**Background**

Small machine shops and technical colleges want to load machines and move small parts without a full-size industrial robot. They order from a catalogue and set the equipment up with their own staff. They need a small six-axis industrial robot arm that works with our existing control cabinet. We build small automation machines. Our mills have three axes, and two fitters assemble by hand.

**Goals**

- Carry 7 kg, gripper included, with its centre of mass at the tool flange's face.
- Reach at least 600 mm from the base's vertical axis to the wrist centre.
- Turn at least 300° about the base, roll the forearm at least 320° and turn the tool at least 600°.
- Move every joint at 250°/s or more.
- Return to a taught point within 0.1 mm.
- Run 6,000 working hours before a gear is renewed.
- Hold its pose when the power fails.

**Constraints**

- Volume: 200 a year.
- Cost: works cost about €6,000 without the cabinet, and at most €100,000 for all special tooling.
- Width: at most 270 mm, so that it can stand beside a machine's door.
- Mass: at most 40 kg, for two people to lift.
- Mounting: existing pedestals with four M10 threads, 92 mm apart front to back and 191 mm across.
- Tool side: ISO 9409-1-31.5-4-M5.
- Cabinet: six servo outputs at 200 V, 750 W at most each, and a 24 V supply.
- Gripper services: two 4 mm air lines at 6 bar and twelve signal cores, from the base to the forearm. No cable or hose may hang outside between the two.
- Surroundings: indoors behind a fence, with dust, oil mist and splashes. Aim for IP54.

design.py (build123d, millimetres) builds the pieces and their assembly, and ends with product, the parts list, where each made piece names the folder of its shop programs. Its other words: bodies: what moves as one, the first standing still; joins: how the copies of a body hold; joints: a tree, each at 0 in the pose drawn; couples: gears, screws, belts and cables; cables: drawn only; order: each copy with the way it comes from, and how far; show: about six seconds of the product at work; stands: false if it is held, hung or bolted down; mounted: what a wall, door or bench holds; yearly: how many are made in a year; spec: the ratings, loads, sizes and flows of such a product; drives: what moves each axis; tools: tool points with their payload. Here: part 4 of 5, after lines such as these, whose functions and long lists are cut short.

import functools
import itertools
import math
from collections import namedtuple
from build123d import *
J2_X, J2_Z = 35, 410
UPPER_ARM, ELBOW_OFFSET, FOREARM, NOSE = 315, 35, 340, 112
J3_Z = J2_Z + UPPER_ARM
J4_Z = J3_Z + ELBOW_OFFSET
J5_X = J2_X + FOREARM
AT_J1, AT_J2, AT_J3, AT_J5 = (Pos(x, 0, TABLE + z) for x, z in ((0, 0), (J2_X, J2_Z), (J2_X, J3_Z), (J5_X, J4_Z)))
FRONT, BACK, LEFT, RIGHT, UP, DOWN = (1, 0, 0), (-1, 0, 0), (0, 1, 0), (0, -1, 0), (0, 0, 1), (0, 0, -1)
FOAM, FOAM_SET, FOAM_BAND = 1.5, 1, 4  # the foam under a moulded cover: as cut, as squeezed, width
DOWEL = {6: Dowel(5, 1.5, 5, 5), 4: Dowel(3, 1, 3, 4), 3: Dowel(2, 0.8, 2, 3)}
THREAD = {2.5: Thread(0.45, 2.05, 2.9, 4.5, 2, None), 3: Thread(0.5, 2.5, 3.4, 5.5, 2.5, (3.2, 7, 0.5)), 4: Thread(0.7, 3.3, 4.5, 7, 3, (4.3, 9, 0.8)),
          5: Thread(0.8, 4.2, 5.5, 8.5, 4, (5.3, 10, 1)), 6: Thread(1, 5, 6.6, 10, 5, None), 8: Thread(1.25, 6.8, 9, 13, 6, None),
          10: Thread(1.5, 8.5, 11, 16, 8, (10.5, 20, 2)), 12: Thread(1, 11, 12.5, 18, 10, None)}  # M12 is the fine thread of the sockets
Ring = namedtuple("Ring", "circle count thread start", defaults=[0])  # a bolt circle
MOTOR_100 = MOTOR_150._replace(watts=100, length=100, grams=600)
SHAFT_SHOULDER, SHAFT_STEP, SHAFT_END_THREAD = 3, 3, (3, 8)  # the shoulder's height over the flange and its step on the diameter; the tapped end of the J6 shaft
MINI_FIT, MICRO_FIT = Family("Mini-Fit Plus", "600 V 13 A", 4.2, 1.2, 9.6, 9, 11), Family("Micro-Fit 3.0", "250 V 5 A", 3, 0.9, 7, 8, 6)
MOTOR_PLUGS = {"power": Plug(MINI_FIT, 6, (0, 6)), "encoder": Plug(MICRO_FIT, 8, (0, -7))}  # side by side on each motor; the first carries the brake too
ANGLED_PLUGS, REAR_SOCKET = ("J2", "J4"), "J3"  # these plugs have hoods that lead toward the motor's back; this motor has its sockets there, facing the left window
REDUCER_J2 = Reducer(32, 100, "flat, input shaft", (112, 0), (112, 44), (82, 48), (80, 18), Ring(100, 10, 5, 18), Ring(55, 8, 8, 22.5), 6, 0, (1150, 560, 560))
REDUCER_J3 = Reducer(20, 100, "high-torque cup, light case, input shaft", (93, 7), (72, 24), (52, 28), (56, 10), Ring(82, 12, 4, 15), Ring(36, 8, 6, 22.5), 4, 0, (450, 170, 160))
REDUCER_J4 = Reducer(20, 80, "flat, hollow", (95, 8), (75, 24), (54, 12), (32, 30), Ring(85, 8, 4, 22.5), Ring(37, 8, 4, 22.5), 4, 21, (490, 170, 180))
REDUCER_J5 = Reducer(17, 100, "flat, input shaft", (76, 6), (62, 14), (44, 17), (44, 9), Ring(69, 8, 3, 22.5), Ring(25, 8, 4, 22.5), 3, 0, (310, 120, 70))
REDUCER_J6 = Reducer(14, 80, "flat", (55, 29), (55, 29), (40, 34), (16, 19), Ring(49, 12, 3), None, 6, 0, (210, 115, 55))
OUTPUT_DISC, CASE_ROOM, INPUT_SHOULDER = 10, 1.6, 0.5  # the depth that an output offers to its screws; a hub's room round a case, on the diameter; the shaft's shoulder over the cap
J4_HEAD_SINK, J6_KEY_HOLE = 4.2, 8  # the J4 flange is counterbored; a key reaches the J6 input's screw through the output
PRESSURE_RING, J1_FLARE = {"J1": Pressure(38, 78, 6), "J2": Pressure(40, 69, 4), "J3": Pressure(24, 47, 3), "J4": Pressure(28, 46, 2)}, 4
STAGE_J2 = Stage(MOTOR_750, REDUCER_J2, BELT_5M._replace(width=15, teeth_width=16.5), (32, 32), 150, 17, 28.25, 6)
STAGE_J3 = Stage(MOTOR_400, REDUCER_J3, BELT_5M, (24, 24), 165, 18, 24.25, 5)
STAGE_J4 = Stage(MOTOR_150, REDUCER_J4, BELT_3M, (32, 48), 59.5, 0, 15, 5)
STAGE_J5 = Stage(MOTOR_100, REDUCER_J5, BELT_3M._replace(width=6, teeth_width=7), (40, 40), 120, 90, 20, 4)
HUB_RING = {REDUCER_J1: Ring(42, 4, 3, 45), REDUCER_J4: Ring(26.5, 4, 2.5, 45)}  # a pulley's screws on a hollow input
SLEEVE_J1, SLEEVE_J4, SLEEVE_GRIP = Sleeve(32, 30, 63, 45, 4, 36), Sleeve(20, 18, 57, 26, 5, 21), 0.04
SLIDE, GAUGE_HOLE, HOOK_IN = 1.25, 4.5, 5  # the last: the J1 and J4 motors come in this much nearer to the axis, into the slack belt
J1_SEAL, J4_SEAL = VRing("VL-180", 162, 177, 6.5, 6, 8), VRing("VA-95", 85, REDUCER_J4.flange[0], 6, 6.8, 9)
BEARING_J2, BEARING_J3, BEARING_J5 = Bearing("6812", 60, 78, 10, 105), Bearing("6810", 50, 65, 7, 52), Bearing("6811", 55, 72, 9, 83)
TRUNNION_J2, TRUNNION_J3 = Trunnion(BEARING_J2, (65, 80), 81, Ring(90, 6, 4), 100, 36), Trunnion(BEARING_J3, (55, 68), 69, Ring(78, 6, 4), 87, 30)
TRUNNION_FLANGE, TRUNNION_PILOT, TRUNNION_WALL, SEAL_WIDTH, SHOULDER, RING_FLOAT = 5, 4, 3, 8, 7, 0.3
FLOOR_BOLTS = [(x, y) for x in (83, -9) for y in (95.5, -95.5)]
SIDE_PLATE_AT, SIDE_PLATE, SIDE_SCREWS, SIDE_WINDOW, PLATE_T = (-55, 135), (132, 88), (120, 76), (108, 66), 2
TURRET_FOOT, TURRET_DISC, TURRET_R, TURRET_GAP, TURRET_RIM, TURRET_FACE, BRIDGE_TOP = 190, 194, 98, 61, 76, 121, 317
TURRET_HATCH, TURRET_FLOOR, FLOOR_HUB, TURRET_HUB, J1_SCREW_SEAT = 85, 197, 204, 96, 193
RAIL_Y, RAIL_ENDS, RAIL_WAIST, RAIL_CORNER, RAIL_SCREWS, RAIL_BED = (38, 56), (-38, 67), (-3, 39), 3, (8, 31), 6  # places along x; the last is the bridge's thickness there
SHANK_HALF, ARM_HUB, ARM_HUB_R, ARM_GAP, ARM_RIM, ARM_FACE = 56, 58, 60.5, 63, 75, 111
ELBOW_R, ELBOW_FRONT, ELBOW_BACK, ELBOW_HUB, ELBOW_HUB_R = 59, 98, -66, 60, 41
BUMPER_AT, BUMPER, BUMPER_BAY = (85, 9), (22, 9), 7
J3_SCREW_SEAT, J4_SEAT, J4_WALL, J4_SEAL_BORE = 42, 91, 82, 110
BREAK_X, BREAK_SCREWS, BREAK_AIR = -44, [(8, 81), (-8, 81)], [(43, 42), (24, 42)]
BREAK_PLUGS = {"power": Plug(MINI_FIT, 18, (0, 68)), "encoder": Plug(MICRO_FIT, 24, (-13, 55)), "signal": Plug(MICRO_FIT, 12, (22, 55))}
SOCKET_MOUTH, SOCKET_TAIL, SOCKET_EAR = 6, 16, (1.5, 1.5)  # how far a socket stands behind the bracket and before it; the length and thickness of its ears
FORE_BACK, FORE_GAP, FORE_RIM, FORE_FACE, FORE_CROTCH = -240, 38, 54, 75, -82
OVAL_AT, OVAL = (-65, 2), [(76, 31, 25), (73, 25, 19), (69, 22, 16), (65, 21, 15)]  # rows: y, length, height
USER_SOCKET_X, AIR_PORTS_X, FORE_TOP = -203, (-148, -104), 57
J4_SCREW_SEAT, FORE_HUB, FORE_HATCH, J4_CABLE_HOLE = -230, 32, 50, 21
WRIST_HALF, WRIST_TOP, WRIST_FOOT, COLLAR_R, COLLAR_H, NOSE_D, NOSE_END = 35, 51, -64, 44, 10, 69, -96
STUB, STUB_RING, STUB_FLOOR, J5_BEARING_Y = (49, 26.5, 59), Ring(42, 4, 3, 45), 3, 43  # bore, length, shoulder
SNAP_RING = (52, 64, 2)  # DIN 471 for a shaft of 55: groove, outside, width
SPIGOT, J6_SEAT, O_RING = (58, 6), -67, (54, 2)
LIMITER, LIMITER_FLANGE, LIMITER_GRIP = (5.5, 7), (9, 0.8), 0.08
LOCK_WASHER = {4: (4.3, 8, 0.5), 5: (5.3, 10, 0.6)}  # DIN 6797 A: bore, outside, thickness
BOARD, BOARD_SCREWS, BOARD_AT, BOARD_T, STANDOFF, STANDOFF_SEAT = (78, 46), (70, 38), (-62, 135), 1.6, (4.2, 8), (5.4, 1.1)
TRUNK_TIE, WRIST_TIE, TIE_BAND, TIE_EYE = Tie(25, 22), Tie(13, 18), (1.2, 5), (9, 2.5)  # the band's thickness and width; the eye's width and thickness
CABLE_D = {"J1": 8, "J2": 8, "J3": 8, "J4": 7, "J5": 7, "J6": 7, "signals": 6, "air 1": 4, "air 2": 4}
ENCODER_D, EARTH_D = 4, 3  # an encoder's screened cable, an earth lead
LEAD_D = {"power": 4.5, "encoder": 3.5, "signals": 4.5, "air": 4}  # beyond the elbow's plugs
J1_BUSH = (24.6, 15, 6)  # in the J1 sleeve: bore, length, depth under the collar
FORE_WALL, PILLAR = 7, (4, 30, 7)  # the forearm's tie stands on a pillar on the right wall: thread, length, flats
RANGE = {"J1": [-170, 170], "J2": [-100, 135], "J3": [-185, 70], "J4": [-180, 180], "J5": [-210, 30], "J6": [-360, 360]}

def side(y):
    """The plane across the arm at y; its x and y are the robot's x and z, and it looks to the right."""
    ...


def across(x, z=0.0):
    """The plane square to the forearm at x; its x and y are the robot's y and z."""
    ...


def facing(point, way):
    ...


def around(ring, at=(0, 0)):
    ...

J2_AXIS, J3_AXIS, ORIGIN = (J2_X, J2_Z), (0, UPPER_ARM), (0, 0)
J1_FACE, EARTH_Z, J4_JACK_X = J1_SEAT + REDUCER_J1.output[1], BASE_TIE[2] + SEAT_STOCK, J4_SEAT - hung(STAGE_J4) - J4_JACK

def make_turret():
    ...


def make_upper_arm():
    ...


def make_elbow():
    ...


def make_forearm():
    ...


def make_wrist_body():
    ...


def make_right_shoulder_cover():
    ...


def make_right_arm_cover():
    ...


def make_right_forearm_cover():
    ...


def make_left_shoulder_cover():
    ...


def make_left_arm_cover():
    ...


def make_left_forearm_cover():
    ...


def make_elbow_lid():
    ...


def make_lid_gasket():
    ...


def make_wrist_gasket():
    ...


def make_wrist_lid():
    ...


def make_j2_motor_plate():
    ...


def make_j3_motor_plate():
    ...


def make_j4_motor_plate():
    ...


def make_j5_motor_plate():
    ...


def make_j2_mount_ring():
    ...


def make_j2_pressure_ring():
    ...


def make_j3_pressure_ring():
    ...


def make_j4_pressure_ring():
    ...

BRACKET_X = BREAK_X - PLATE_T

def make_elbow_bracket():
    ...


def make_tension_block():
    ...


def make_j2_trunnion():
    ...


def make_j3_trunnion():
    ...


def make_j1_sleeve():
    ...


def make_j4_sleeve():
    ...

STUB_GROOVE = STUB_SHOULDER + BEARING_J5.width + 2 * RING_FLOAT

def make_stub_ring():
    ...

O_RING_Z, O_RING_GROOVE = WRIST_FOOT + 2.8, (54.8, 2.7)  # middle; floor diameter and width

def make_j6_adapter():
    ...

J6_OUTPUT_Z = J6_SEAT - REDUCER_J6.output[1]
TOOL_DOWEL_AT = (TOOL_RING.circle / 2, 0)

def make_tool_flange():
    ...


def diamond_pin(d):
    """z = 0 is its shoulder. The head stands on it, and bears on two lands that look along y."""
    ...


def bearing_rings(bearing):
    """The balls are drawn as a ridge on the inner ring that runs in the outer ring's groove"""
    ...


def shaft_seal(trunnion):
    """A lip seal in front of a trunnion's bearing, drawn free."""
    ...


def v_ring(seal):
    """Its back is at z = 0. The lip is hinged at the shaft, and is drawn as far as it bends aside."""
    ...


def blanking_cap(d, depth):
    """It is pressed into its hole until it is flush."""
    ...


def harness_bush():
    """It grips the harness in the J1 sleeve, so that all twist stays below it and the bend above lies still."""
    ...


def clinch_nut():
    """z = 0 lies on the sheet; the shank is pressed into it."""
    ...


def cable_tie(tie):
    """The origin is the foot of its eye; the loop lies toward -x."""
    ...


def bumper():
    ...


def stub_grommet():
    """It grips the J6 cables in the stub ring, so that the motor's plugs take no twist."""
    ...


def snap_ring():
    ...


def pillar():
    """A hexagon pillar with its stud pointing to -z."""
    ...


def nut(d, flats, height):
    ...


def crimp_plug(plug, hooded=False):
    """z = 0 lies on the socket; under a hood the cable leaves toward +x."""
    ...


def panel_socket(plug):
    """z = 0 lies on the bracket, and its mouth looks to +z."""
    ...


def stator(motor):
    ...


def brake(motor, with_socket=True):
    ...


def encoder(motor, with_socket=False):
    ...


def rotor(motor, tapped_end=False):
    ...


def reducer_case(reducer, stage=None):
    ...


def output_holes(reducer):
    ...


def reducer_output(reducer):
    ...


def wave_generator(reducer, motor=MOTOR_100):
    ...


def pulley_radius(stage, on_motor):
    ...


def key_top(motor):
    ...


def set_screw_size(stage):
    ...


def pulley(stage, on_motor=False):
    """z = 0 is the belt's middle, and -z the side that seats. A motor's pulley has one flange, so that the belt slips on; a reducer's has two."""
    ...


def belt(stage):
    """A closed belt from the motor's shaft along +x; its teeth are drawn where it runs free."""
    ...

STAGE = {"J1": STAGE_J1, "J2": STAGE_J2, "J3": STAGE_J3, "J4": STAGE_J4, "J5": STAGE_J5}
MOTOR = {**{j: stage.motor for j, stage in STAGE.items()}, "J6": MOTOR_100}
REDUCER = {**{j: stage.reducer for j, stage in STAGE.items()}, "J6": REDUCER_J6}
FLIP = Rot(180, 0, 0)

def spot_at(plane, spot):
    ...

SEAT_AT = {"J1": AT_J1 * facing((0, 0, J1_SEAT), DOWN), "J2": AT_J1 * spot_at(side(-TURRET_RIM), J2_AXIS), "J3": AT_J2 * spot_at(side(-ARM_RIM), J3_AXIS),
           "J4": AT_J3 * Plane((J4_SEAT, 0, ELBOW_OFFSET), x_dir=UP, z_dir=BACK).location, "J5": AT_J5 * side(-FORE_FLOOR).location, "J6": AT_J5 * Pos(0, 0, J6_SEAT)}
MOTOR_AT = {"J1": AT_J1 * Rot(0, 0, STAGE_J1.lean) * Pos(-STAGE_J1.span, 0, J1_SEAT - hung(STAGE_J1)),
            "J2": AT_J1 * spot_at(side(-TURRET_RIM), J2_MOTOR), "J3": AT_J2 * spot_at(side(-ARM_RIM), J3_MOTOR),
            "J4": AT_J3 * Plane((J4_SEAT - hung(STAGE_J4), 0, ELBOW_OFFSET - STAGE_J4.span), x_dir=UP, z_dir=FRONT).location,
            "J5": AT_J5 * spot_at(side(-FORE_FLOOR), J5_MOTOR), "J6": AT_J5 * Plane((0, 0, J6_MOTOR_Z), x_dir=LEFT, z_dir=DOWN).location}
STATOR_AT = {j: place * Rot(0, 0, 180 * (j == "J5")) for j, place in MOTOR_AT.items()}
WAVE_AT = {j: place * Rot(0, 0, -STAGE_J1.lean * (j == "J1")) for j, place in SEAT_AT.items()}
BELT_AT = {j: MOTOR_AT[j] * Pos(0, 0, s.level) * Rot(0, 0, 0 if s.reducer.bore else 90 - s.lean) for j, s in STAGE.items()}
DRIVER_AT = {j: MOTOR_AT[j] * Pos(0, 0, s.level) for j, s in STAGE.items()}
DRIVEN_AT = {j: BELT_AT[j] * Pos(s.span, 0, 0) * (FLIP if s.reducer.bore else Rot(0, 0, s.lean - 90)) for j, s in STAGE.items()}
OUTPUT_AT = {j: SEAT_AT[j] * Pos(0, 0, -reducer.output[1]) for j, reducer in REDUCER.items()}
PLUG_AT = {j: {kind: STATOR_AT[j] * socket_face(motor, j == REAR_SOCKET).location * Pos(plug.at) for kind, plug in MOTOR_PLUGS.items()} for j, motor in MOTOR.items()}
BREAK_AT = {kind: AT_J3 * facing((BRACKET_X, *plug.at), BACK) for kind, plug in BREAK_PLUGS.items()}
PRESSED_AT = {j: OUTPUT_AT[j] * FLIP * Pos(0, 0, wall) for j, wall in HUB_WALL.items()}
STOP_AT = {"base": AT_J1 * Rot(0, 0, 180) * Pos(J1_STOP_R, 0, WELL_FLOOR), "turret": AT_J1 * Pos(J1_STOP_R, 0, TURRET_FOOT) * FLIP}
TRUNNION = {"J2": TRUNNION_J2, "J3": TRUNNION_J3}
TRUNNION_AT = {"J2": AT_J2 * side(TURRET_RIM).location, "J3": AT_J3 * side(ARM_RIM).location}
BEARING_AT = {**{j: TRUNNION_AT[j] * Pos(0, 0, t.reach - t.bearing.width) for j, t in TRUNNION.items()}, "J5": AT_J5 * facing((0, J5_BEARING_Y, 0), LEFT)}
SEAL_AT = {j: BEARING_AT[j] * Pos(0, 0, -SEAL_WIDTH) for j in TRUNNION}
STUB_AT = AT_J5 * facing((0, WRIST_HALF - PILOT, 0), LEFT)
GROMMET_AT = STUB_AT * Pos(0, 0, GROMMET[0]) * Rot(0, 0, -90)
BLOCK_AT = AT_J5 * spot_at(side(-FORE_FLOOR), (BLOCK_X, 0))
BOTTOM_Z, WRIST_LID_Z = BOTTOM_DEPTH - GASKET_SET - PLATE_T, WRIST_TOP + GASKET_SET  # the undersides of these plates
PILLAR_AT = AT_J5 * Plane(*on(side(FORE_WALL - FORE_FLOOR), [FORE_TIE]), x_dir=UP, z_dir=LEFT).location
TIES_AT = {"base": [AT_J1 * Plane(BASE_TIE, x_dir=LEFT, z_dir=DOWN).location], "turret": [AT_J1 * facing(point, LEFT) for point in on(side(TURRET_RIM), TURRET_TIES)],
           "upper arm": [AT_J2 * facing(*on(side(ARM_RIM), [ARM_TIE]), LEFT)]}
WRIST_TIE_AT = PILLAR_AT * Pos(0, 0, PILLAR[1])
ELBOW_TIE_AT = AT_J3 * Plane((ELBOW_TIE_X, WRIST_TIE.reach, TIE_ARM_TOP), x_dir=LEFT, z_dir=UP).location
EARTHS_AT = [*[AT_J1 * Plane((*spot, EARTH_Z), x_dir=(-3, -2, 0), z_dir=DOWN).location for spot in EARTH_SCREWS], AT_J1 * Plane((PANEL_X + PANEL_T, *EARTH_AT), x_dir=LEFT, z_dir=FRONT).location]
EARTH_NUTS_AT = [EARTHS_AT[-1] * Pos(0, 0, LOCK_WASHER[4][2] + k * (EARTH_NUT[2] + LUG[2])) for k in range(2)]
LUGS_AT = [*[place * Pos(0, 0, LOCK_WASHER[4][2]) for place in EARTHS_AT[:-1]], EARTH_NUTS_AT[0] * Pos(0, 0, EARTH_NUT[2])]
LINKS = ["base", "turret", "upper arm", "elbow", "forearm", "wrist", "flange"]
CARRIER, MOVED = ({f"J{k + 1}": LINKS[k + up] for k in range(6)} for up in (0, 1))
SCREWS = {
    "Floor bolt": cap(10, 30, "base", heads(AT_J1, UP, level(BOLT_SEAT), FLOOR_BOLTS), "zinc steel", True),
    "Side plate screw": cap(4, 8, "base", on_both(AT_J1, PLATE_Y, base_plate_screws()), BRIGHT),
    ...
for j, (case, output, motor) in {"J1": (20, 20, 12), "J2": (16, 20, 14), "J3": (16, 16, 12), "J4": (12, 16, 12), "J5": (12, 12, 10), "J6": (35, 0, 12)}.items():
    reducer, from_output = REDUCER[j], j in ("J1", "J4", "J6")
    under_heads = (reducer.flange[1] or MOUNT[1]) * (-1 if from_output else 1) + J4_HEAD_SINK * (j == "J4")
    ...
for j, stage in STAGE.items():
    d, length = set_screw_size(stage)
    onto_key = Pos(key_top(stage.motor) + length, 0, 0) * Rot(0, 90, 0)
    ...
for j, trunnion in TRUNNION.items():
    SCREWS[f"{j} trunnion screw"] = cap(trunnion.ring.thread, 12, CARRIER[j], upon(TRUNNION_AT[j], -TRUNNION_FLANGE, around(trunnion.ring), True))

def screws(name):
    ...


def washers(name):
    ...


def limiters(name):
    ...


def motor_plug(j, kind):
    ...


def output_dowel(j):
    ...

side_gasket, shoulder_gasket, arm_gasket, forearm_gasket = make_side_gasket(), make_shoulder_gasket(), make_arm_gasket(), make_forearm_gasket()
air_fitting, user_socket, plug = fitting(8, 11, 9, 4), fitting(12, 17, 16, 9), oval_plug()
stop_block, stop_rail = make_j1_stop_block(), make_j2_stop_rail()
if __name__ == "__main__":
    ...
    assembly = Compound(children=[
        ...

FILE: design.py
        *screws("J1 input screw"),  # J1 input screw
        OUTPUT_AT["J1"] * make_j1_sleeve(),  # J1 sleeve-1
        OUTPUT_AT["J1"] * Pos(0, 0, J1_BUSH[2]) * harness_bush(),  # J1 bush-1
        AT_J1 * make_turret(),  # Turret-1
        AT_J1 * Pos(0, 0, BRIDGE_TOP) * blanking_cap(TURRET_HATCH, 7),  # Turret cap-1
        *[AT_J1 * spot_at(side(y), (0, BRIDGE_TOP)) * stop_rail for y in (RAIL_Y[1], -RAIL_Y[0])],  # J2 stop rail
        *limiters("Rail screw"),  # Rail limiter
        *screws("Rail screw"),  # Rail screw
        *[place * cable_tie(TRUNK_TIE) for places in TIES_AT.values() for place in places],  # Cable tie
        *screws("Base tie screw"),  # Base tie screw
        *screws("Turret tie screw"),  # Turret tie screw
        *screws("Arm tie screw"),  # Arm tie screw
        AT_J1 * make_right_shoulder_cover(),  # Right shoulder cover-1

        AT_J1 * make_left_shoulder_cover(),  # Left shoulder cover-1
        *[AT_J1 * side(y).location * shoulder_gasket for y in (-TURRET_RIM, TURRET_RIM + FOAM)],  # Shoulder gasket
        *limiters("Shoulder cover screw"),  # Shoulder cover limiter
        *screws("Shoulder cover screw"),  # Shoulder cover screw
        *limiters("Shoulder ramp screw"),  # Shoulder ramp limiter
        *screws("Shoulder ramp screw"),  # Shoulder ramp screw
        SEAT_AT["J2"] * reducer_case(REDUCER_J2, STAGE_J2),  # J2 reducer case-1
        SEAT_AT["J2"] * reducer_output(REDUCER_J2),  # J2 reducer output-1
        WAVE_AT["J2"] * wave_generator(REDUCER_J2, MOTOR["J2"]),  # J2 wave generator-1
        STATOR_AT["J2"] * stator(MOTOR["J2"]),  # J2 stator-1
        STATOR_AT["J2"] * brake(MOTOR["J2"]),  # J2 brake-1
        STATOR_AT["J2"] * encoder(MOTOR["J2"]),  # J2 encoder-1
        MOTOR_AT["J2"] * rotor(MOTOR["J2"]),  # J2 rotor-1
        motor_plug("J2", "power"),  # J2 power plug-1
        motor_plug("J2", "encoder"),  # J2 encoder plug-1
        SEAT_AT["J2"] * make_j2_mount_ring(),  # J2 mount ring-1
        *washers("J2 case screw"),  # J2 case washer
        *screws("J2 case screw"),  # J2 case screw
        *washers("J2 mount screw"),  # J2 mount washer
        *screws("J2 mount screw"),  # J2 mount screw
        *screws("J2 motor screw"),  # J2 motor screw
        MOTOR_AT["J2"] * make_j2_motor_plate(),  # J2 motor plate-1
        DRIVER_AT["J2"] * pulley(STAGE_J2, on_motor=True),  # J2 motor pulley-1
        DRIVEN_AT["J2"] * pulley(STAGE_J2),  # J2 pulley-1
        BELT_AT["J2"] * belt(STAGE_J2),  # J2 belt-1
        output_dowel("J2"),  # J2 output dowel-1
        PRESSED_AT["J2"] * make_j2_pressure_ring(),  # J2 pressure ring-1
        *screws("J2 output screw"),  # J2 output screw
        *washers("J2 plate screw"),  # J2 plate washer
        *screws("J2 plate screw"),  # J2 plate screw
        *screws("J2 motor set screw"),  # J2 motor set screw
        *screws("J2 input screw"),  # J2 input screw
        BEARING_AT["J2"] * bearing_rings(BEARING_J2)[0],  # J2 bearing inner ring-1
        BEARING_AT["J2"] * bearing_rings(BEARING_J2)[1],  # J2 bearing outer ring-1
        TRUNNION_AT["J2"] * make_j2_trunnion(),  # J2 trunnion-1
        SEAL_AT["J2"] * shaft_seal(TRUNNION_J2),  # J2 seal-1
        *screws("J2 trunnion screw"),  # J2 trunnion screw
        AT_J2 * make_upper_arm(),  # Upper arm-1
        AT_J2 * make_right_arm_cover(),  # Right arm cover-1
        AT_J2 * make_left_arm_cover(),  # Left arm cover-1
        *[AT_J2 * side(y).location * arm_gasket for y in (-ARM_RIM, ARM_RIM + FOAM)],  # Arm gasket
        *limiters("Arm cover screw"),  # Arm cover limiter
        *screws("Arm cover screw"),  # Arm cover screw
        SEAT_AT["J3"] * reducer_case(REDUCER_J3, STAGE_J3),  # J3 reducer case-1
        SEAT_AT["J3"] * reducer_output(REDUCER_J3),  # J3 reducer output-1
        WAVE_AT["J3"] * wave_generator(REDUCER_J3, MOTOR["J3"]),  # J3 wave generator-1
        STATOR_AT["J3"] * stator(MOTOR["J3"]),  # J3 stator-1
        STATOR_AT["J3"] * brake(MOTOR["J3"], with_socket=False),  # J3 brake-1
        STATOR_AT["J3"] * encoder(MOTOR["J3"], with_socket=True),  # J3 encoder-1
        MOTOR_AT["J3"] * rotor(MOTOR["J3"]),  # J3 rotor-1
        motor_plug("J3", "power"),  # J3 power plug-1
        motor_plug("J3", "encoder"),  # J3 encoder plug-1
        *screws("J3 case screw"),  # J3 case screw
        *screws("J3 motor screw"),  # J3 motor screw
        MOTOR_AT["J3"] * make_j3_motor_plate(),  # J3 motor plate-1
        DRIVER_AT["J3"] * pulley(STAGE_J3, on_motor=True),  # J3 motor pulley-1
        DRIVEN_AT["J3"] * pulley(STAGE_J3),  # J3 pulley-1
        BELT_AT["J3"] * belt(STAGE_J3),  # J3 belt-1
        output_dowel("J3"),  # J3 output dowel-1
        PRESSED_AT["J3"] * make_j3_pressure_ring(),  # J3 pressure ring-1
        *screws("J3 output screw"),  # J3 output screw
        *washers("J3 plate screw"),  # J3 plate washer
        *screws("J3 plate screw"),  # J3 plate screw
        *screws("J3 motor set screw"),  # J3 motor set screw
        *screws("J3 input screw"),  # J3 input screw
        BEARING_AT["J3"] * bearing_rings(BEARING_J3)[0],  # J3 bearing inner ring-1
        BEARING_AT["J3"] * bearing_rings(BEARING_J3)[1],  # J3 bearing outer ring-1
        TRUNNION_AT["J3"] * make_j3_trunnion(),  # J3 trunnion-1
        SEAL_AT["J3"] * shaft_seal(TRUNNION_J3),  # J3 seal-1
        *screws("J3 trunnion screw"),  # J3 trunnion screw
        AT_J3 * make_elbow(),  # Elbow-1
        AT_J3 * make_elbow_lid(),  # Elbow lid-1
        AT_J3 * across(ELBOW_BACK - FOAM).location * make_lid_gasket(),  # Lid gasket-1
        AT_J3 * spot_at(side(-ELBOW_HUB), BUMPER_AT) * bumper(),  # J3 bumper-1
        AT_J3 * across(J4_SEAT, ELBOW_OFFSET).location * v_ring(J4_SEAL),  # J4 seal-1
        *limiters("Elbow lid screw"),  # Elbow lid limiter
        *screws("Elbow lid screw"),  # Elbow lid screw
        *screws("Bumper screw"),  # Bumper screw
        AT_J3 * across(BRACKET_X).location * make_elbow_bracket(),  # Elbow bracket-1
        *screws("Bracket screw"),  # Bracket screw
        ELBOW_TIE_AT * Pos(0, 0, -PLATE_T) * FLIP * clinch_nut(),  # Elbow tie nut-1
        ELBOW_TIE_AT * cable_tie(WRIST_TIE),  # Elbow cable tie-1
        *screws("Elbow tie screw"),  # Elbow tie screw
        BREAK_AT["power"] * panel_socket(BREAK_PLUGS["power"]),  # Elbow power socket-1
        BREAK_AT["power"] * Pos(0, 0, SOCKET_MOUTH) * crimp_plug(BREAK_PLUGS["power"]),  # Elbow power plug-1
        BREAK_AT["encoder"] * panel_socket(BREAK_PLUGS["encoder"]),  # Elbow encoder socket-1
        BREAK_AT["encoder"] * Pos(0, 0, SOCKET_MOUTH) * crimp_plug(BREAK_PLUGS["encoder"]),  # Elbow encoder plug-1
        BREAK_AT["signal"] * panel_socket(BREAK_PLUGS["signal"]),  # Elbow signal socket-1
        BREAK_AT["signal"] * Pos(0, 0, SOCKET_MOUTH) * crimp_plug(BREAK_PLUGS["signal"]),  # Elbow signal plug-1
        *[AT_J3 * facing((BRACKET_X, *spot), BACK) * air_fitting for spot in BREAK_AIR],  # Air union
        *[AT_J3 * facing((BREAK_X, *spot), FRONT) * nut(8, 13, 4) for spot in BREAK_AIR],  # Air union nut
        *washers("J4 jack screw"),  # J4 jack washer
        *screws("J4 jack screw"),  # J4 jack screw
        SEAT_AT["J4"] * reducer_case(REDUCER_J4, STAGE_J4),  # J4 reducer case-1
        SEAT_AT["J4"] * reducer_output(REDUCER_J4),  # J4 reducer output-1
        WAVE_AT["J4"] * wave_generator(REDUCER_J4, MOTOR["J4"]),  # J4 wave generator-1
        STATOR_AT["J4"] * stator(MOTOR["J4"]),  # J4 stator-1
        STATOR_AT["J4"] * brake(MOTOR["J4"]),  # J4 brake-1
        STATOR_AT["J4"] * encoder(MOTOR["J4"]),  # J4 encoder-1
        MOTOR_AT["J4"] * rotor(MOTOR["J4"]),  # J4 rotor-1
        motor_plug("J4", "power"),  # J4 power plug-1
        motor_plug("J4", "encoder"),  # J4 encoder plug-1
        *screws("J4 case screw"),  # J4 case screw
        *screws("J4 motor screw"),  # J4 motor screw
        MOTOR_AT["J4"] * make_j4_motor_plate(),  # J4 motor plate-1
        DRIVER_AT["J4"] * pulley(STAGE_J4, on_motor=True),  # J4 motor pulley-1
        DRIVEN_AT["J4"] * pulley(STAGE_J4),  # J4 hollow pulley-1
        BELT_AT["J4"] * belt(STAGE_J4),  # J4 belt-1
        output_dowel("J4"),  # J4 output dowel-1
        PRESSED_AT["J4"] * make_j4_pressure_ring(),  # J4 pressure ring-1
        *screws("J4 output screw"),  # J4 output screw
        *washers("J4 plate screw"),  # J4 plate washer
        *screws("J4 plate screw"),  # J4 plate screw
        *screws("J4 motor set screw"),  # J4 motor set screw
        *screws("J4 input screw"),  # J4 input screw
        OUTPUT_AT["J4"] * make_j4_sleeve(),  # J4 sleeve-1
        AT_J5 * make_forearm(),  # Forearm-1
        AT_J5 * across(FORE_CROTCH).location * blanking_cap(FORE_HATCH, 5),  # Forearm cap-1
        AT_J5 * Pos(USER_SOCKET_X, 0, FORE_TOP + 2) * user_socket,  # User socket-2
        *[AT_J5 * Pos(x, 0, FORE_TOP) * air_fitting for x in AIR_PORTS_X],  # Air outlet
        *[AT_J5 * facing((OVAL_AT[0], way[1] * OVAL[-1][0], OVAL_AT[1]), way) * plug for way in (RIGHT, LEFT)],  # Oval plug
        BLOCK_AT * make_tension_block(),  # Tension block-1
        *screws("Block screw"),  # Block screw
        *screws("Jack screw"),  # Jack screw
        PILLAR_AT * pillar(),  # Tie pillar-1
        WRIST_TIE_AT * cable_tie(WRIST_TIE),  # Forearm cable tie-1
        *screws("Forearm tie screw"),  # Forearm tie screw
        AT_J5 * make_right_forearm_cover(),  # Right forearm cover-1
        AT_J5 * make_left_forearm_cover(),  # Left forearm cover-1
        *[AT_J5 * side(y).location * forearm_gasket for y in (-FORE_RIM, FORE_RIM + FOAM)],  # Forearm gasket
        *limiters("Forearm cover screw"),  # Forearm cover limiter
        *screws("Forearm cover screw"),  # Forearm cover screw
        SEAT_AT["J5"] * reducer_case(REDUCER_J5, STAGE_J5),  # J5 reducer case-1
        SEAT_AT["J5"] * reducer_output(REDUCER_J5),  # J5 reducer output-1
        WAVE_AT["J5"] * wave_generator(REDUCER_J5, MOTOR["J5"]),  # J5 wave generator-1
        STATOR_AT["J5"] * stator(MOTOR["J5"]),  # J5 stator-1
        STATOR_AT["J5"] * brake(MOTOR["J5"]),  # J5 brake-1
        STATOR_AT["J5"] * encoder(MOTOR["J5"]),  # J5 encoder-1
        MOTOR_AT["J5"] * rotor(MOTOR["J5"]),  # J5 rotor-1
        motor_plug("J5", "power"),  # J5 power plug-1
        motor_plug("J5", "encoder"),  # J5 encoder plug-1
        *screws("J5 case screw"),  # J5 case screw
        *screws("J5 motor screw"),  # J5 motor screw
        MOTOR_AT["J5"] * make_j5_motor_plate(),  # J5 motor plate-1
        DRIVER_AT["J5"] * pulley(STAGE_J5, on_motor=True),  # J5 motor pulley-1
        DRIVEN_AT["J5"] * pulley(STAGE_J5),  # Wrist pulley-1
        BELT_AT["J5"] * belt(STAGE_J5),  # J5 belt-1
        output_dowel("J5"),  # J5 output dowel-1
        *screws("J5 output screw"),  # J5 output screw
        *washers("J5 plate screw"),  # J5 plate washer
        *screws("J5 plate screw"),  # J5 plate screw
        *screws("J5 motor set screw"),  # J5 motor set screw
        *screws("J5 input screw"),  # J5 input screw
        BEARING_AT["J5"] * bearing_rings(BEARING_J5)[0],  # J5 bearing inner ring-1
        BEARING_AT["J5"] * bearing_rings(BEARING_J5)[1],  # J5 bearing outer ring-1
        AT_J5 * make_wrist_body(),  # Wrist body-1
        AT_J5 * Pos(0, 0, WRIST_LID_Z) * make_wrist_lid(),  # Wrist lid-1
        AT_J5 * Pos(0, 0, WRIST_TOP) * make_wrist_gasket(),  # Wrist gasket-1
        STUB_AT * make_stub_ring(),  # Stub ring-1
        STUB_AT * Pos(0, 0, STUB_GROOVE) * snap_ring(),  # Snap ring-1
        GROMMET_AT * stub_grommet(),  # Stub grommet-1
        AT_J5 * make_j6_adapter(),  # J6 adapter-1
        AT_J5 * Pos(0, 0, O_RING_Z) * Torus(sum(O_RING) / 2, O_RING[1] / 2),  # O-ring-1
        *screws("Stub screw"),  # Stub screw
        *screws("Collar screw"),  # Collar screw
        *screws("Nose screw"),  # Nose screw
        *screws("Wrist lid screw"),  # Wrist lid screw
        SEAT_AT["J6"] * reducer_case(REDUCER_J6),  # J6 reducer case-1
        SEAT_AT["J6"] * reducer_output(REDUCER_J6),  # J6 reducer output-1
        WAVE_AT["J6"] * wave_generator(REDUCER_J6, MOTOR["J6"]),  # J6 wave generator-1
        STATOR_AT["J6"] * stator(MOTOR["J6"]),  # J6 stator-1
        STATOR_AT["J6"] * brake(MOTOR["J6"]),  # J6 brake-1
        STATOR_AT["J6"] * encoder(MOTOR["J6"]),  # J6 encoder-1
        MOTOR_AT["J6"] * rotor(MOTOR["J6"], tapped_end=True),  # J6 rotor-1
        motor_plug("J6", "power"),  # J6 power plug-1
        motor_plug("J6", "encoder"),  # J6 encoder plug-1
        *screws("J6 case screw"),  # J6 case screw
        *screws("J6 motor screw"),  # J6 motor screw
        *screws("J6 input screw"),  # J6 input screw
        OUTPUT_AT["J6"] * FLIP * blanking_cap(J6_KEY_HOLE, 4),  # J6 cap-1
        AT_J5 * make_tool_flange(),  # Tool flange-1
        AT_J5 * Pos(*TOOL_DOWEL_AT, J6_OUTPUT_Z) * diamond_pin(REDUCER_J6.dowel),  # Flange dowel-1
        *screws("Tool flange screw"),  # Tool flange screw
    ])


# ================================================================ The product
WHITE, CAST, BAR, SHEET, STEEL, C45 = "#f2f2ee paint", "aluminium A356", "aluminium 6061-T6", "aluminium 5052-H32", "mild steel S235", "steel C45"
RUBBER, SPONGE, PLASTIC = "rubber NBR", "foam", "ABS"  # the foam is closed-cell EPDM
URETHANE = "TPU"
pieces, bodies = {}, {link: [] for link in LINKS} | {f"{j} {part}": [] for j in MOTOR for part in ("rotor", "input") if (j, part) != ("J6", "input")}


def copies(name, count=None):
    return [f"{name}-{k + 1}" for k in range(count or len(SCREWS[name].places))]


def carried(name, carriers):
    """carriers: the body of each copy."""
    for k, body in enumerate([carriers] if isinstance(carriers, str) else carriers):
        bodies[body].append(f"{name}-{k + 1}")


def made(name, carriers, material, finish):
    pieces[name] = {"folder": name.lower().replace(" ", "_"), "material": material, "finish": finish}
    carried(name, carriers)


def bought(name, carriers, sold_as, finish, **more):
    pieces[name] = {"bought": sold_as, "finish": finish, **more}
    carried(name, carriers)


def threads(spots, d, start, end, male=False):
    return [{"male": male, "d": d, "pitch": THREAD[d].pitch, "from": [x, y, start], "to": [x, y, end]} for x, y in spots]


def connector(plug, half):
    return f"{plug.family.name} {half}, {plug.poles} crimp contacts at {plug.family.pitch} pitch, keyed, {plug.family.rating}"


def washer_of(name):
    return name.rpartition(" ")[0] + " washer"


def limiter_of(name):
    return name.rpartition(" ")[0] + " limiter"


PULLEYS = {j: (f"{j} motor pulley", driven) for j, driven in zip(STAGE, ("J1 hollow pulley", "J2 pulley", "J3 pulley", "J4 hollow pulley", "Wrist pulley"))}
CASTING = dict(zip(LINKS, ("Base", "Turret", "Upper arm", "Elbow", "Forearm", "Wrist body")))
for link, name in CASTING.items():
    made(name, link, CAST, WHITE)
for name, link in (("shoulder", "turret"), ("arm", "upper arm"), ("forearm", "forearm")):
    made(f"Right {name} cover", link, PLASTIC, WHITE)
    made(f"Left {name} cover", link, PLASTIC, WHITE)
    made(f"{name.capitalize()} gasket", [link] * 2, SPONGE, "light grey rubber")
made("Elbow lid", "elbow", PLASTIC, WHITE)
made("Lid gasket", "elbow", SPONGE, "light grey rubber")
made("Side gasket", ["base"] * 2, RUBBER, "light grey rubber")
for name, link in (("Panel", "base"), ("Bottom", "base"), ("Wrist", "wrist")):
    made(f"{name} gasket", link, RUBBER, "light grey rubber")
for name in ("Side plate", "Battery plate", "Bottom plate"):
    made(name, "base", SHEET, WHITE)
made("Wrist lid", "wrist", SHEET, WHITE)
made("Connector plate", "base", SHEET, "aluminium")
made("Battery board", "base", "FR4", "green plastic")
made("Tension block", "forearm", BAR, "aluminium")
made("Elbow bracket", "elbow", SHEET, "aluminium")
made("J2 mount ring", "turret", BAR, "aluminium")
made("J1 stop block", list(STOP_AT), C45, "blackened steel")
made("J1 stop boot", "base", URETHANE, "black rubber")
made("J2 stop rail", ["turret"] * 2, URETHANE, "white rubber")
for j in PRESSURE_RING:
    made(f"{j} pressure ring", MOVED[j], C45, "blackened steel")
made("Stub ring", "wrist", C45, "blackened steel")
made("J6 adapter", "wrist", BAR, WHITE)
made("Tool flange", "flange", C45, "blackened steel")

for j, motor in MOTOR.items():
    reducer, link, turning = REDUCER[j], CARRIER[j], f"{j} input" if j in STAGE else "J6 rotor"
    servo = f"AC servo motor {motor.watts} W 200 V, {motor.frame} frame, 24 V brake, 17-bit absolute encoder" + ", shaft oil seal" * (j not in STAGE) + f" ({j})"
    for part, body, finish, share in (("stator", link, "black paint", 0.52), ("brake", link, "aluminium", 0.22), ("encoder", link, "black plastic", 0.06), ("rotor", f"{j} rotor", "steel", 0.2)):
        bought(f"{j} {part}", body, servo, finish, grams=round(share * motor.grams))
    for kind, plug in MOTOR_PLUGS.items():
        bought(f"{j} {kind} plug", link, connector(plug, "plug") + ", with angled hood" * (j in ANGLED_PLUGS) + f" ({j} {kind})", "black plastic", material="PA6", grams=plug.poles // 2 + 1)
    gear = f"strain wave reducer size {reducer.size}, {reducer.ratio}:1, {reducer.series}, with crossed roller bearing ({j})"
    on_input = threads(around(HUB_RING[reducer]), HUB_RING[reducer].thread, reducer.cap[1], reducer.cap[1] - 8) if reducer.bore else []
    on_case = [] if reducer.flange[1] else threads(around(reducer.case_ring), reducer.case_ring.thread, 0, -OUTPUT_DISC)
    bought(f"{j} reducer case", link, gear, "blackened steel" if j == "J6" else "steel", grams=reducer.grams[0], threads=on_case)
    bought(f"{j} reducer output", MOVED[j], gear, "blackened steel", grams=reducer.grams[1], threads=threads(*output_holes(reducer), -reducer.output[1], OUTPUT_DISC - reducer.output[1]))
    bought(f"{j} wave generator", turning, gear, "steel", grams=reducer.grams[2], threads=on_input)
pieces["J6 rotor"]["threads"] = threads([ORIGIN], SHAFT_END_THREAD[0], MOTOR_100.reach, MOTOR_100.reach - SHAFT_END_THREAD[1])
for j, stage in STAGE.items():
    (few, many), pitch, (d, _) = stage.teeth, stage.belt.pitch, set_screw_size(stage)
    length = round(2 * stage.span + (few + many) * pitch / 2 + ((many - few) * pitch / (2 * math.pi)) ** 2 / stage.span)
    made(f"{j} motor plate", CARRIER[j], *((STEEL, "zinc steel") if j == "J5" else (SHEET, "aluminium")))
    bought(f"{j} belt", CARRIER[j], f"timing belt HTD {length}-{stage.belt.pitch}M-{stage.belt.width}", "black rubber", material="rubber",
           grams=round(length * stage.belt.width * stage.belt.pitch / 1300))
    for name, body, hollow, teeth in zip(PULLEYS[j], (f"{j} rotor", f"{j} input"), (0, stage.reducer.bore), stage.teeth):
        set_thread = [{"male": False, "d": d, "pitch": THREAD[d].pitch, "from": [pulley_radius(stage, "motor" in name), 0, 0], "to": [key_top(stage.motor), 0, 0]}]
        bore = f"bore {hollow} with recess and four bolt holes" if hollow else f"bore {stage.motor.shaft} H7 with keyway"
        bought(name, body, f"timing pulley HTD {teeth}-{stage.belt.pitch}M-{stage.belt.width}, hard anodised, {'one flange and hub' if 'motor' in name else 'two flanges'}, {bore}",
               "aluminium", material="aluminium", threads=[] if hollow else set_thread)
for name, body, d in [*[(f"{j} output dowel", MOVED[j], REDUCER[j].dowel) for j in STAGE], ("Flange dowel", "flange", REDUCER_J6.dowel)]:
    bought(name, body, "diamond locating pin, hardened, head %g x %g with lands of %g, press-fit shank %g x %g" % (d, *DOWEL[d]), "steel", material="steel")
for j in ("J1", "J4"):
    made(f"{j} sleeve", MOVED[j], BAR, "dark grey anodised aluminium")
for j, bearing in (("J2", BEARING_J2), ("J3", BEARING_J3), ("J5", BEARING_J5)):
    inside, outside = (MOVED[j], CARRIER[j]) if j == "J5" else (CARRIER[j], MOVED[j])
    sold_as = f"ball bearing {bearing.name}-2RS C3, {bearing.bore} x {bearing.outside} x {bearing.width}"
    bought(f"{j} bearing inner ring", inside, sold_as, "steel", grams=round(0.4 * bearing.grams))
    bought(f"{j} bearing outer ring", outside, sold_as, "steel", grams=round(0.6 * bearing.grams))
    if j in TRUNNION:
        made(f"{j} trunnion", inside, BAR, "dark grey anodised aluminium")
        bought(f"{j} seal", outside, "shaft seal DIN 3760 A %d x %d x %d" % (*TRUNNION[j].seal, SEAL_WIDTH), "black rubber", material=RUBBER)
for j, seal in (("J1", J1_SEAL), ("J4", J4_SEAL)):
    bought(f"{j} seal", CARRIER[j], f"V-ring {seal.name}, free bore {seal.free}, axial lip seal, greased", "black rubber", material=RUBBER)
bought("O-ring", "wrist", "ORING %dx%d" % O_RING, "black rubber", material=RUBBER)
bought("Snap ring", "wrist", f"circlip DIN 471 {BEARING_J5.bore} x {SNAP_RING[2]}", "blackened steel", material="spring steel", flexible=True)
bought("J3 bumper", "elbow", f"polyurethane buffer ring {THREAD[8].head} x {BUMPER[0]} x {BUMPER[1]}, 95 Shore A", "#3a3a38 rubber", material=URETHANE)
for name, links in (("Cable tie", [link for link, places in TIES_AT.items() for _ in places]), ("Elbow cable tie", "elbow"), ("Forearm cable tie", "forearm")):
    bought(name, links, f"cable tie {TIE_BAND[1]} x {150 if name == 'Cable tie' else 100} with a screw eye for M4", "black plastic", material="PA6")
bought("Elbow tie nut", "elbow", "CLINCH M4", "zinc steel")
bought("Tie pillar", "forearm", "hexagon pillar M%dx%d, male and female" % PILLAR[:2], "zinc steel", material="steel",
       threads=threads([ORIGIN], PILLAR[0], 0, -2 * PILLAR[0], True) + threads([ORIGIN], PILLAR[0], PILLAR[1], PILLAR[1] - 2 * PILLAR[0]))
bought("Stub grommet", "wrist", f"slit cable grommet {STUB[0]} for cables of {LEAD_D['power']} and {LEAD_D['encoder']}", "black rubber", material=RUBBER)
bought("J1 bush", "turret", f"slit cable bush {SLEEVE_J1.bore} x {J1_BUSH[1]} for a bundle of 24", "black rubber", material=RUBBER)
for (kind, plug), half in itertools.product(BREAK_PLUGS.items(), ("socket", "plug")):
    bought(f"Elbow {kind} {half}", "elbow", connector(plug, "panel socket" if half == "socket" else half), "black plastic", material="PA6", grams=round(plug.poles * plug.family.pitch / 9))
bought("J6 cap", "flange", f"sealing cap {J6_KEY_HOLE}", "black rubber", material=RUBBER)
bought("Turret cap", "turret", f"sealing cap {TURRET_HATCH}", "white rubber", material=RUBBER)
bought("Forearm cap", "forearm", f"sealing cap {FORE_HATCH}", "white rubber", material=RUBBER)
bought("Oval plug", ["forearm"] * 2, "oval blind grommet %d x %d" % OVAL[-1][1:], "#3a3a3c rubber", material=RUBBER)
bought("Standoff", ["base"] * 4, f"concealed-head clinch standoff M3 x {STANDOFF[1]}", "stainless steel", material="steel", threads=threads([ORIGIN], 3, STANDOFF[1], 0))
bought("Main socket", "base", "circular socket MIL-DTL-5015 28-21, 37 crimp pins, keyed, with flange gasket, 250 V 13 A", "nickel", material="aluminium", grams=70)
bought("Encoder socket", "base", "circular socket MIL-DTL-26482 18-32, 32 crimp pins, keyed, with flange gasket, 5 A", "nickel", material="aluminium", grams=25)
for name, link in (("Air inlet", "base"), ("Air union", "elbow"), ("Air outlet", "forearm")):
    bought(name, [link] * 2, "push-in bulkhead fitting M8 for 4 mm tube", "nickel", material="brass", threads=threads([ORIGIN], 8, 0, -10, True))
bought("User socket", ["base", "forearm"], "panel socket M12, 12 poles, keyed, 30 V 1.5 A", "nickel", material="brass", grams=14, threads=threads([ORIGIN], 12, 0, -14, True))
bought("Air inlet nut", ["base"] * 2, "ISO4035 M8", "nickel")
bought("Air union nut", ["elbow"] * 2, "ISO4035 M8", "nickel")

for name, d, count in (("Earth lock washer", 4, len(EARTHS_AT)), ("Site earth lock washer", 5, 1)):
    bought(name, ["base"] * count, f"toothed lock washer DIN 6797 A {LOCK_WASHER[d][0]}", "zinc steel", material="spring steel")
bought("Earth nut", ["base"] * len(EARTH_NUTS_AT), "ISO4032 M4", "brass")
bought("Earth lug", ["base"] * len(LUGS_AT), "crimp ring terminal DIN 46234 4-2.5", "tin", material="copper")
bought("User socket nut", "base", "ISO4035 M12x1", "nickel")
for name, s in SCREWS.items():
    bought(name, [s.body] * len(s.places), f"{s.standard} M{s.d}x{s.length}", s.finish)
    if s.washer:
        bought(washer_of(name), [s.body] * len(s.places), f"ISO7089 M{s.d}", "zinc steel")
    if s.limiter:
        bought(limiter_of(name), [s.body] * len(s.places), "flanged, knurled compression limiter %g x %g x %g" % (*LIMITER, s.limiter), "zinc steel", material="steel")
pieces["J4 jack washer"] = {"bought": "NYLON M4", "finish": "white plastic"}  # it seals the chin

OVER_TABLE = AT_J1.position
AXIS = {"J1": UP, "J2": LEFT, "J3": LEFT, "J4": FRONT, "J5": LEFT, "J6": DOWN}
CENTRE = {"J1": (0, 0, TURRET_FOOT), "J2": (J2_X, 0, J2_Z), "J3": (J2_X, 0, J3_Z), "J4": (J5_X + FORE_BACK, 0, J4_Z), "J5": (J5_X, 0, J4_Z), "J6": (J5_X, 0, J4_Z + J6_OUTPUT_Z)}
# At the joint: rated torque, peak torque (N m), speed (degrees a second; 5000 rpm at most at a reducer, 6000 at the J4 motor).
# Rated is the reducer's catalogue rating, or on J1 what the motor gives through belt and gear at 68%, which is less. The drives limit the peaks to their gears'.
# The J4 motor gives 0.72 through its belt; the hollow unit takes 0.35 of that to turn, which leaves 25 at the joint. A greased V-ring drags with less than 1.
# At the peak of J3 the J4 bearing takes a tilting moment of 78 and is allowed 93.
RATING = {"J1": (86, 221, 300), "J2": (96, 221, 280), "J3": (52, 107, 300), "J4": (21, 51, 300), "J5": (15, 35, 300), "J6": (5.4, 19, 375)}
joints, couples = [], []
for j in MOTOR:
    turning = f"{j} input" if j in STAGE else "J6 rotor"
    joints.append({"name": j, "type": "hinge", "on": CARRIER[j], "moves": MOVED[j], "at": OVER_TABLE + CENTRE[j], "axis": AXIS[j], "range": RANGE[j]})
    joints.append({"name": f"{j} rotor", "type": "hinge", "on": CARRIER[j], "moves": f"{j} rotor", "at": MOTOR_AT[j].position, "axis": AXIS[j]})
    couples.append({"follows": turning, "drive": j, "ratio": -REDUCER[j].ratio, "between": [f"{j} wave generator-1", f"{j} reducer output-1"], "unit": True})
    if j in STAGE:
        joints.append({"name": turning, "type": "hinge", "on": CARRIER[j], "moves": turning, "at": SEAT_AT[j].position, "axis": AXIS[j]})
        couples.append({"follows": f"{j} rotor", "drive": turning, "between": [f"{name}-1" for name in PULLEYS[j]], "belt": f"{j} belt-1"})


# ---------------------------------------------------------------- Order of assembly
def put(what, way=None, travel=60):
    step = {"put": [what] if isinstance(what, str) else what}
    return step | {"from": way, "travel": travel} if way else step


def way_of(place):
    return tuple(round(v, 6) for v in Plane(place).z_dir)


def drive_in(name, travel=40):
    """The steps that drive a set of screws, each along its own axis."""
    s, steps = SCREWS[name], []
    for way in dict.fromkeys(map(way_of, s.places)):
        for piece in [washer_of(name)] * s.washer + [name]:
            steps.append(put([f"{piece}-{k + 1}" for k, place in enumerate(s.places) if way_of(place) == way], way, travel))
    return steps


def bench(name, steps, way, travel):
    return [{"group": name, "steps": steps}, put(f"@{name}", way, travel)]


def unit(j, *parts):
    return [f"{j} {part}-1" for part in parts]


def against(way):
    return tuple(-v for v in way)


REDUCER_PARTS, MOTOR_PARTS, RINGS = ("reducer case", "reducer output", "wave generator"), ("stator", "brake", "encoder", "rotor"), ("bearing inner ring", "bearing outer ring")


def dowelled(j):
    """The moved link takes its dowel on the bench, with an anvil behind its hub."""
    return [put(f"{CASTING[MOVED[j]]}-1"), put(f"{j} output dowel-1", way_of(SEAT_AT[j]), 40)]


def fit_reducer(j):
    inward = way_of(SEAT_AT[j])
    steps = [put(unit(j, *REDUCER_PARTS)), put(f"{PULLEYS[j][1]}-1", inward, 40), *drive_in(f"{j} input screw")]
    if j == "J2":
        steps += [put("J2 mount ring-1", inward), *drive_in("J2 case screw")]
    return [*bench(f"{j} reducer", steps, against(inward) if REDUCER[j].bore else inward, 90), *drive_in("J2 mount screw" if j == "J2" else f"{j} case screw")]


def join_link(j, travel):
    return [put(f"{j} pressure ring-1", way_of(PRESSED_AT[j]), travel), *drive_in(f"{j} output screw", travel)]


def plug_in(j, *path):
    """Each of a motor's plugs comes along the path and is pushed home."""
    return [{"put": [f"{j} {kind} plug-1"], "path": [Plane(place).z_dir * (MINI_FIT.nose + 1), *path]} for kind, place in PLUG_AT[j].items()]


def fit_motor(j):
    shaft, toward_axis = way_of(MOTOR_AT[j]), Plane(MOTOR_AT[j]).x_dir
    steps = [put(unit(j, *MOTOR_PARTS)), put(f"{j} motor plate-1", shaft), *drive_in(f"{j} motor screw", 140), put(f"{PULLEYS[j][0]}-1", shaft, 40), *drive_in(f"{j} motor set screw")]
    laid = {"put": [f"{j} belt-1"], "in_place": "wound"}  # a closed belt is looped over its pulleys slack, and the plate is slid to tension it
    if REDUCER[j].bore:  # the belt hangs between the hollow pulley's flanges; the motor's pulley enters it and draws it out
        hooked = {"put": [f"@{j} motor"], "path": [toward_axis * HOOK_IN, Vector(shaft) * -220]}
        return [laid, {"group": f"{j} motor", "steps": steps}, hooked, *drive_in(f"{j} plate screw", 160)]
    return [*bench(f"{j} motor", steps, shaft, 220), laid, *drive_in(f"{j} plate screw")]


def fit_trunnion(j):
    return [put(unit(j, *RINGS), LEFT), put(f"{j} seal-1", LEFT), put(f"{j} trunnion-1", LEFT), *drive_in(f"{j} trunnion screw")]


def limiters_in(way, *names):
    return [f"{limiter_of(name)}-{k + 1}" for name in names for k, place in enumerate(SCREWS[name].places) if way_of(place) == way]


HANDS = (("Right", RIGHT), ("Left", LEFT))
COVER_SCREWS = {"shoulder": ["Shoulder cover screw", "Shoulder ramp screw"], "arm": ["Arm cover screw"], "forearm": ["Forearm cover screw"]}
LIMITERS = {f"{hand} {name} cover-1": limiters_in(way, *names) for name, names in COVER_SCREWS.items() for hand, way in HANDS} | {"Elbow lid-1": limiters_in(BACK, "Elbow lid screw")}
RAIL_LIMITERS = {f"J2 stop rail-{k + 1}": copies("Rail limiter", 4)[2 * k:2 * k + 2] for k in range(2)}


def close(name):
    steps = []
    for k, (hand, way) in enumerate(HANDS, 1):
        cover = f"{hand} {name} cover-1"
        fitted = [put(cover), put(LIMITERS[cover], way, 45)] + [put(f"Oval plug-{k}", against(way), 30)] * (name == "forearm")
        steps += [put(f"{name.capitalize()} gasket-{k}", way), *bench(f"{hand} {name} cover", fitted, way, 60)]
    return steps + [step for screw_set in COVER_SCREWS[name] for step in drive_in(screw_set)]


order = [
    put("Base-1"), put("J1 stop block-1", UP), *drive_in("Base stop screw"), put("J1 stop boot-1", UP), put("J1 seal-1", UP), *fit_reducer("J1"), *fit_motor("J1"),
    *bench("turret", [*dowelled("J1"), put("J1 stop block-2", DOWN), *drive_in("Turret stop screw"), put("J1 sleeve-1", DOWN)], UP, 90), *join_link("J1", 310), put("Turret cap-1", UP, 180),
    *[step for rail, fitted in RAIL_LIMITERS.items() for step in bench(rail, [put(rail), put(fitted, UP, 30)], UP, 180)], *drive_in("Rail screw", 180),
    *bench("upper arm", dowelled("J2"), UP, 150), *fit_reducer("J2"), *join_link("J2", 150), *fit_trunnion("J2"), *fit_motor("J2"),
    *bench("elbow", dowelled("J3"), UP, 160), *drive_in("Bumper screw"), put("J3 bumper-1", RIGHT),
    *fit_reducer("J3"), *join_link("J3", 150), *fit_trunnion("J3"), *fit_motor("J3"), *fit_reducer("J4"), put("J4 seal-1", FRONT), *fit_motor("J4"), *drive_in("J4 jack screw", 25),
    *bench("forearm", [*dowelled("J4"), put("J4 sleeve-1", BACK)], FRONT, 80), *join_link("J4", 310), put("Forearm cap-1", FRONT, 160),
    put(["User socket-2", *copies("Air outlet", 2)], UP, 30), put("Tie pillar-1", LEFT, 110),
    *bench("wrist body", dowelled("J5"), FRONT, 120), *fit_reducer("J5"), *drive_in("J5 output screw", 100), put("Stub ring-1", LEFT), put(unit("J5", *RINGS), LEFT), *drive_in("Stub screw"), put("Snap ring-1", LEFT),
    put("Tension block-1", RIGHT), *drive_in("Block screw"), *fit_motor("J5"), *drive_in("Jack screw"),
    *bench("J6 unit", [put("J6 adapter-1"), put("O-ring-1", UP, 20), put(unit("J6", *REDUCER_PARTS), DOWN), *drive_in("J6 case screw"), put(unit("J6", *MOTOR_PARTS), UP),
                       *drive_in("J6 motor screw", 120), *drive_in("J6 input screw"), put("J6 cap-1", DOWN, 20), *drive_in("Nose screw")], DOWN, 130), *drive_in("Collar screw"),
    *bench("tool flange", [put("Tool flange-1"), put("Flange dowel-1", UP)], DOWN, 40), *drive_in("Tool flange screw"),
    put("Wrist gasket-1", UP), put("Wrist lid-1", UP), *drive_in("Wrist lid screw"),
    *plug_in("J1", (0, 0, -70)), *plug_in("J2", (0, 42, 0), (-12, 0, 12), (0, 70, 0)), *plug_in("J3", (0, 50, 0)), *plug_in("J4", (-90, 0, 0)), *plug_in("J5", (0, 70, 0)), *plug_in("J6", (0, 50, 0)),
    {"group": "elbow bracket", "steps": [put("Elbow bracket-1"), put("Elbow tie nut-1", DOWN), put(copies("Air union", 2), BACK), put(copies("Air union nut", 2), FRONT),
                                         put([f"Elbow {kind} socket-1" for kind in BREAK_PLUGS], BACK)]},
    {"put": ["@elbow bracket"], "path": [(-1, 0, 0), (0, 0, -6), (-60, 0, 0)]}, *drive_in("Bracket screw"), put([f"Elbow {kind} plug-1" for kind in BREAK_PLUGS], BACK),
    put("Stub grommet-1", LEFT), put("J1 bush-1", DOWN, 190), put(copies("Earth lock washer", 2), DOWN, 100), put(copies("Earth lug", 2), DOWN, 100), *drive_in("Base earth screw", 100),
    put("Cable tie-1", DOWN, 100), put(copies("Cable tie", 4)[1:], LEFT), put("Elbow cable tie-1", UP, 80), *drive_in("Elbow tie screw", 80), put("Forearm cable tie-1", LEFT, 80),
    *drive_in("Base tie screw", 100), *drive_in("Turret tie screw"), *drive_in("Arm tie screw"), *drive_in("Forearm tie screw", 80), put("Panel gasket-1", BACK),
    *bench("connector plate", [put("Connector plate-1"), put(["Main socket-1", "Encoder socket-1", "User socket-1", *copies("Air inlet", 2)], BACK),
                               put(["User socket nut-1", *copies("Air inlet nut", 2)], FRONT), *drive_in("Main socket screw"), *drive_in("Encoder socket screw"),
                               *drive_in("Earth screw"), *[put(name, FRONT) for name in ("Earth lock washer-3", "Earth nut-1", "Earth lug-3", "Earth nut-2")]], BACK, 60),
    put("Site earth lock washer-1", BACK), *drive_in("Site earth screw"),
    *drive_in("Connector plate screw"), put("Side gasket-1", RIGHT), put("Side plate-1", RIGHT), put("Side gasket-2", LEFT),
    *bench("battery plate", [put("Battery plate-1"), put(copies("Standoff", 4), RIGHT), put("Battery board-1", RIGHT), *drive_in("Board screw")], LEFT, 60), *drive_in("Side plate screw"),
    put("Bottom gasket-1", DOWN), put("Bottom plate-1", DOWN), *drive_in("Bottom plate screw"),
    *close("shoulder"), *close("arm"), *close("forearm"),
    put("Lid gasket-1", BACK), *bench("elbow lid", [put("Elbow lid-1"), put(LIMITERS["Elbow lid-1"], BACK, 45)], BACK, 60), *drive_in("Elbow lid screw"),
    *[{"put": [f"{name}-{k + 1}"], "path": [(0, 0, 45), (0, y, 0)]} for name in ("Floor washer", "Floor bolt") for k, (_, y) in enumerate(FLOOR_BOLTS)],
]


# ---------------------------------------------------------------- Harness
# It is held on both sides of every joint. At J1, J2, J3 and J5 it twists in a greased loop; above the J1 bush it turns with the turret, and lies still.
# At J4 it runs straight along the axis, from the tie behind the elbow's bracket to the tie at the J5 motor, and nothing grips it between them. Its seven leads
# lie side by side there, greased and unbound, and are tied at mid-travel with 0.5 of slack. The J4 sleeve is coated with PTFE and turns freely round them.
# The lower harness ends at the elbow's sockets and the wrist's begins at their plugs, so that each is changed alone. A new J4 belt goes on over
# those plugs, a new J1 belt over the connector plate. The contacts are crimped on the bench; the housings go on after threading.
def tie_loop(place, tie=TRUNK_TIE):
    return (place * Pos(-tie.reach, 0, tie.bore / 2 + TIE_BAND[0])).position - OVER_TABLE


# A station is body, middle, heading, and how far the bundle is spread flat.
TRUNK = [("base", tie_loop(TIES_AT["base"][0]), FRONT, 1), ("base", (26, 52, 76), (1, 0, 0.4), 1), ("base", (77, -7, 74), (-0.2, -1, -0.2), 1),
         ("base", (28, -60, 24), (-1, 0.3, -0.4), 1), ("base", (-7, -22, 32), (-0.1, 1, 0.7), 1), ("base", (0, 0, 76), UP, 1),
         ("base", (0, 0, J1_FACE - SLEEVE_J1.length), UP, 1), ("turret", (0, 0, J1_FACE - J1_BUSH[2]), UP, 1),
         ("turret", (13, 25, 215), (0.5, 1, 0.2), 1.4), ("turret", (26, 62, 219), (0.1, 1, 0.2), 1.3), *[("turret", tie_loop(place), UP, 1) for place in TIES_AT["turret"]],
         ("turret", (30, 97, 368), UP, 1.4), ("turret", (J2_X, 68, J2_Z - 3), (0, -1, 0.3), 1.3), ("upper arm", (J2_X, 44, J2_Z + 4), (0, -1, 0.3), 1.3),
         ("upper arm", (48, 10, 446), (0.8, -0.3, 1), 1.2), ("upper arm", (21, 41, 539), (-0.6, 1, 0.5), 1), ("upper arm", tie_loop(TIES_AT["upper arm"][0]), UP, 1),
         ("upper arm", (-32, 88, 677), (-0.2, 0, 1), 1), ("upper arm", (-2, 95, 722), (1, 0, 0.2), 1), ("upper arm", (34, 71, 717), (0.3, -1, -0.2), 1),
         ("elbow", (42, 44, 721), (0.6, -1, 0.5), 1), ("elbow", (58, 24, 759), (-0.2, -0.2, 1), 1)]
LANE = dict(zip(("J4", "J5", "J6", "J3", "signals", "J2"), around(Ring(16.6, 6, 0, 180)))) | {"air 1": (2.1, 0), "air 2": (-2.1, 0)}
LEAVES_AT = {"J2": 11, "J3": 18}  # each past the tie on its own link
WRIST_TRUNK = [("elbow", tie_loop(ELBOW_TIE_AT, WRIST_TIE), FRONT, 1), ("forearm", tie_loop(WRIST_TIE_AT, WRIST_TIE), FRONT, 1)]
WRIST_LANE = {"J5 power": (-2.4, -3.5), "J5 encoder": (-4.4, 0.3), "J6 power": (2.2, -3.6), "J6 encoder": (0, 0), "signals": (-2, 3.7), "air 1": (4.4, 0.1), "air 2": (2.3, 3.7)}
# Under the lid each lead turns from its coupling into the elbow's tie, and lies still.
UNDER_LID = {"J5 power": [((-49, -8, 788), (-0.9, -0.5, -0.5)), ((-59, -10, 767), (0.3, 0.3, -1))],
             "J5 encoder": [((-37, -17, 781), (-0.8, -0.3, 0.1)), ((-55, -13, 770), (-0.1, 0.7, -1))],
             "J6 power": [((-48, 5, 788), (-0.9, -0.5, -0.3)), ((-59, -1, 769), (0.2, 0, -1))],
             "J6 encoder": [((-51, -8, 782), (-0.8, -0.1, -0.6)), ((-55, -5, 765), (0.4, 0.3, -0.6))],
             "signals": [((-42, 21, 783), BACK), ((-58, 8, 775), (0, -1, -0.8))],
             "air 1": [((-41, 32, 762), (-1, 0, -0.6)), ((-56, 19, 759), (-0.1, -0.9, 0))],
             "air 2": [((-41, 28, 769), (-0.8, 0.1, 0)), ((-56, 17, 766), (-0.1, -0.7, -0.1))]}
J5_LOOP = [("forearm", (264, 54, 739), (1, 0.4, 0.1), 1), ("forearm", (379, 64, 722), (1, 0, 0.1), 1), ("forearm", (409, 65, 751), (0.1, 0, 1), 1),
           ("forearm", (333, 61, 797), (-1, 0.2, -1), 1), ("forearm", (332, 66, 761), (0.9, 0.1, -1), 1)]
LOOP_LANE = {"power": (-1.5, 0), "encoder": (3, 0)}  # of the J6 motor's leads
ROW = {"J4": -12, "J5": 0, "J6": 12}  # along the elbow's power and encoder sockets


def in_lane(stations, lane, wide=LEFT):
    """One cable's stations. Its lane is measured along 'wide' and square to it; that cross follows the bends."""
    run, behind = [], Vector(stations[0][2]).normalized()
    beside = (Vector(wide) - behind * behind.dot(Vector(wide))).normalized()
    for body, middle, heading, spread in stations:
        ahead = Vector(heading).normalized()
        beside = beside - (behind + ahead) * beside.dot(ahead) / (1 + behind.dot(ahead))
        run.append((body, Vector(middle) + beside * lane[0] * spread + ahead.cross(beside) * lane[1] / spread, ahead))
        behind = ahead
    return run


def trunk(name):
    return in_lane(TRUNK[:LEAVES_AT.get(name)], LANE[name])


def wrist_trunk(name):
    return [*[("elbow", *station) for station in UNDER_LID[name]], *in_lane(WRIST_TRUNK, WRIST_LANE[name])]


def j5_loop(kind):
    return in_lane(J5_LOOP, LOOP_LANE[kind], UP)


def cable(d, finish, *stations):
    return {"d": d, "finish": finish, "through": [[body, list(OVER_TABLE + at), list(heading)] for body, at, heading in stations]}


def line(name, *stations):
    return cable(CABLE_D[name], "orange rubber" if name in MOTOR else "grey rubber" if name == "signals" else "blue plastic", *stations)


def encoder_line(*stations):
    return cable(ENCODER_D, "grey rubber", *stations)


def lead(kind, *stations):
    return cable(LEAD_D[kind], {"power": "orange rubber", "air": "blue plastic"}.get(kind, "grey rubber"), *stations)
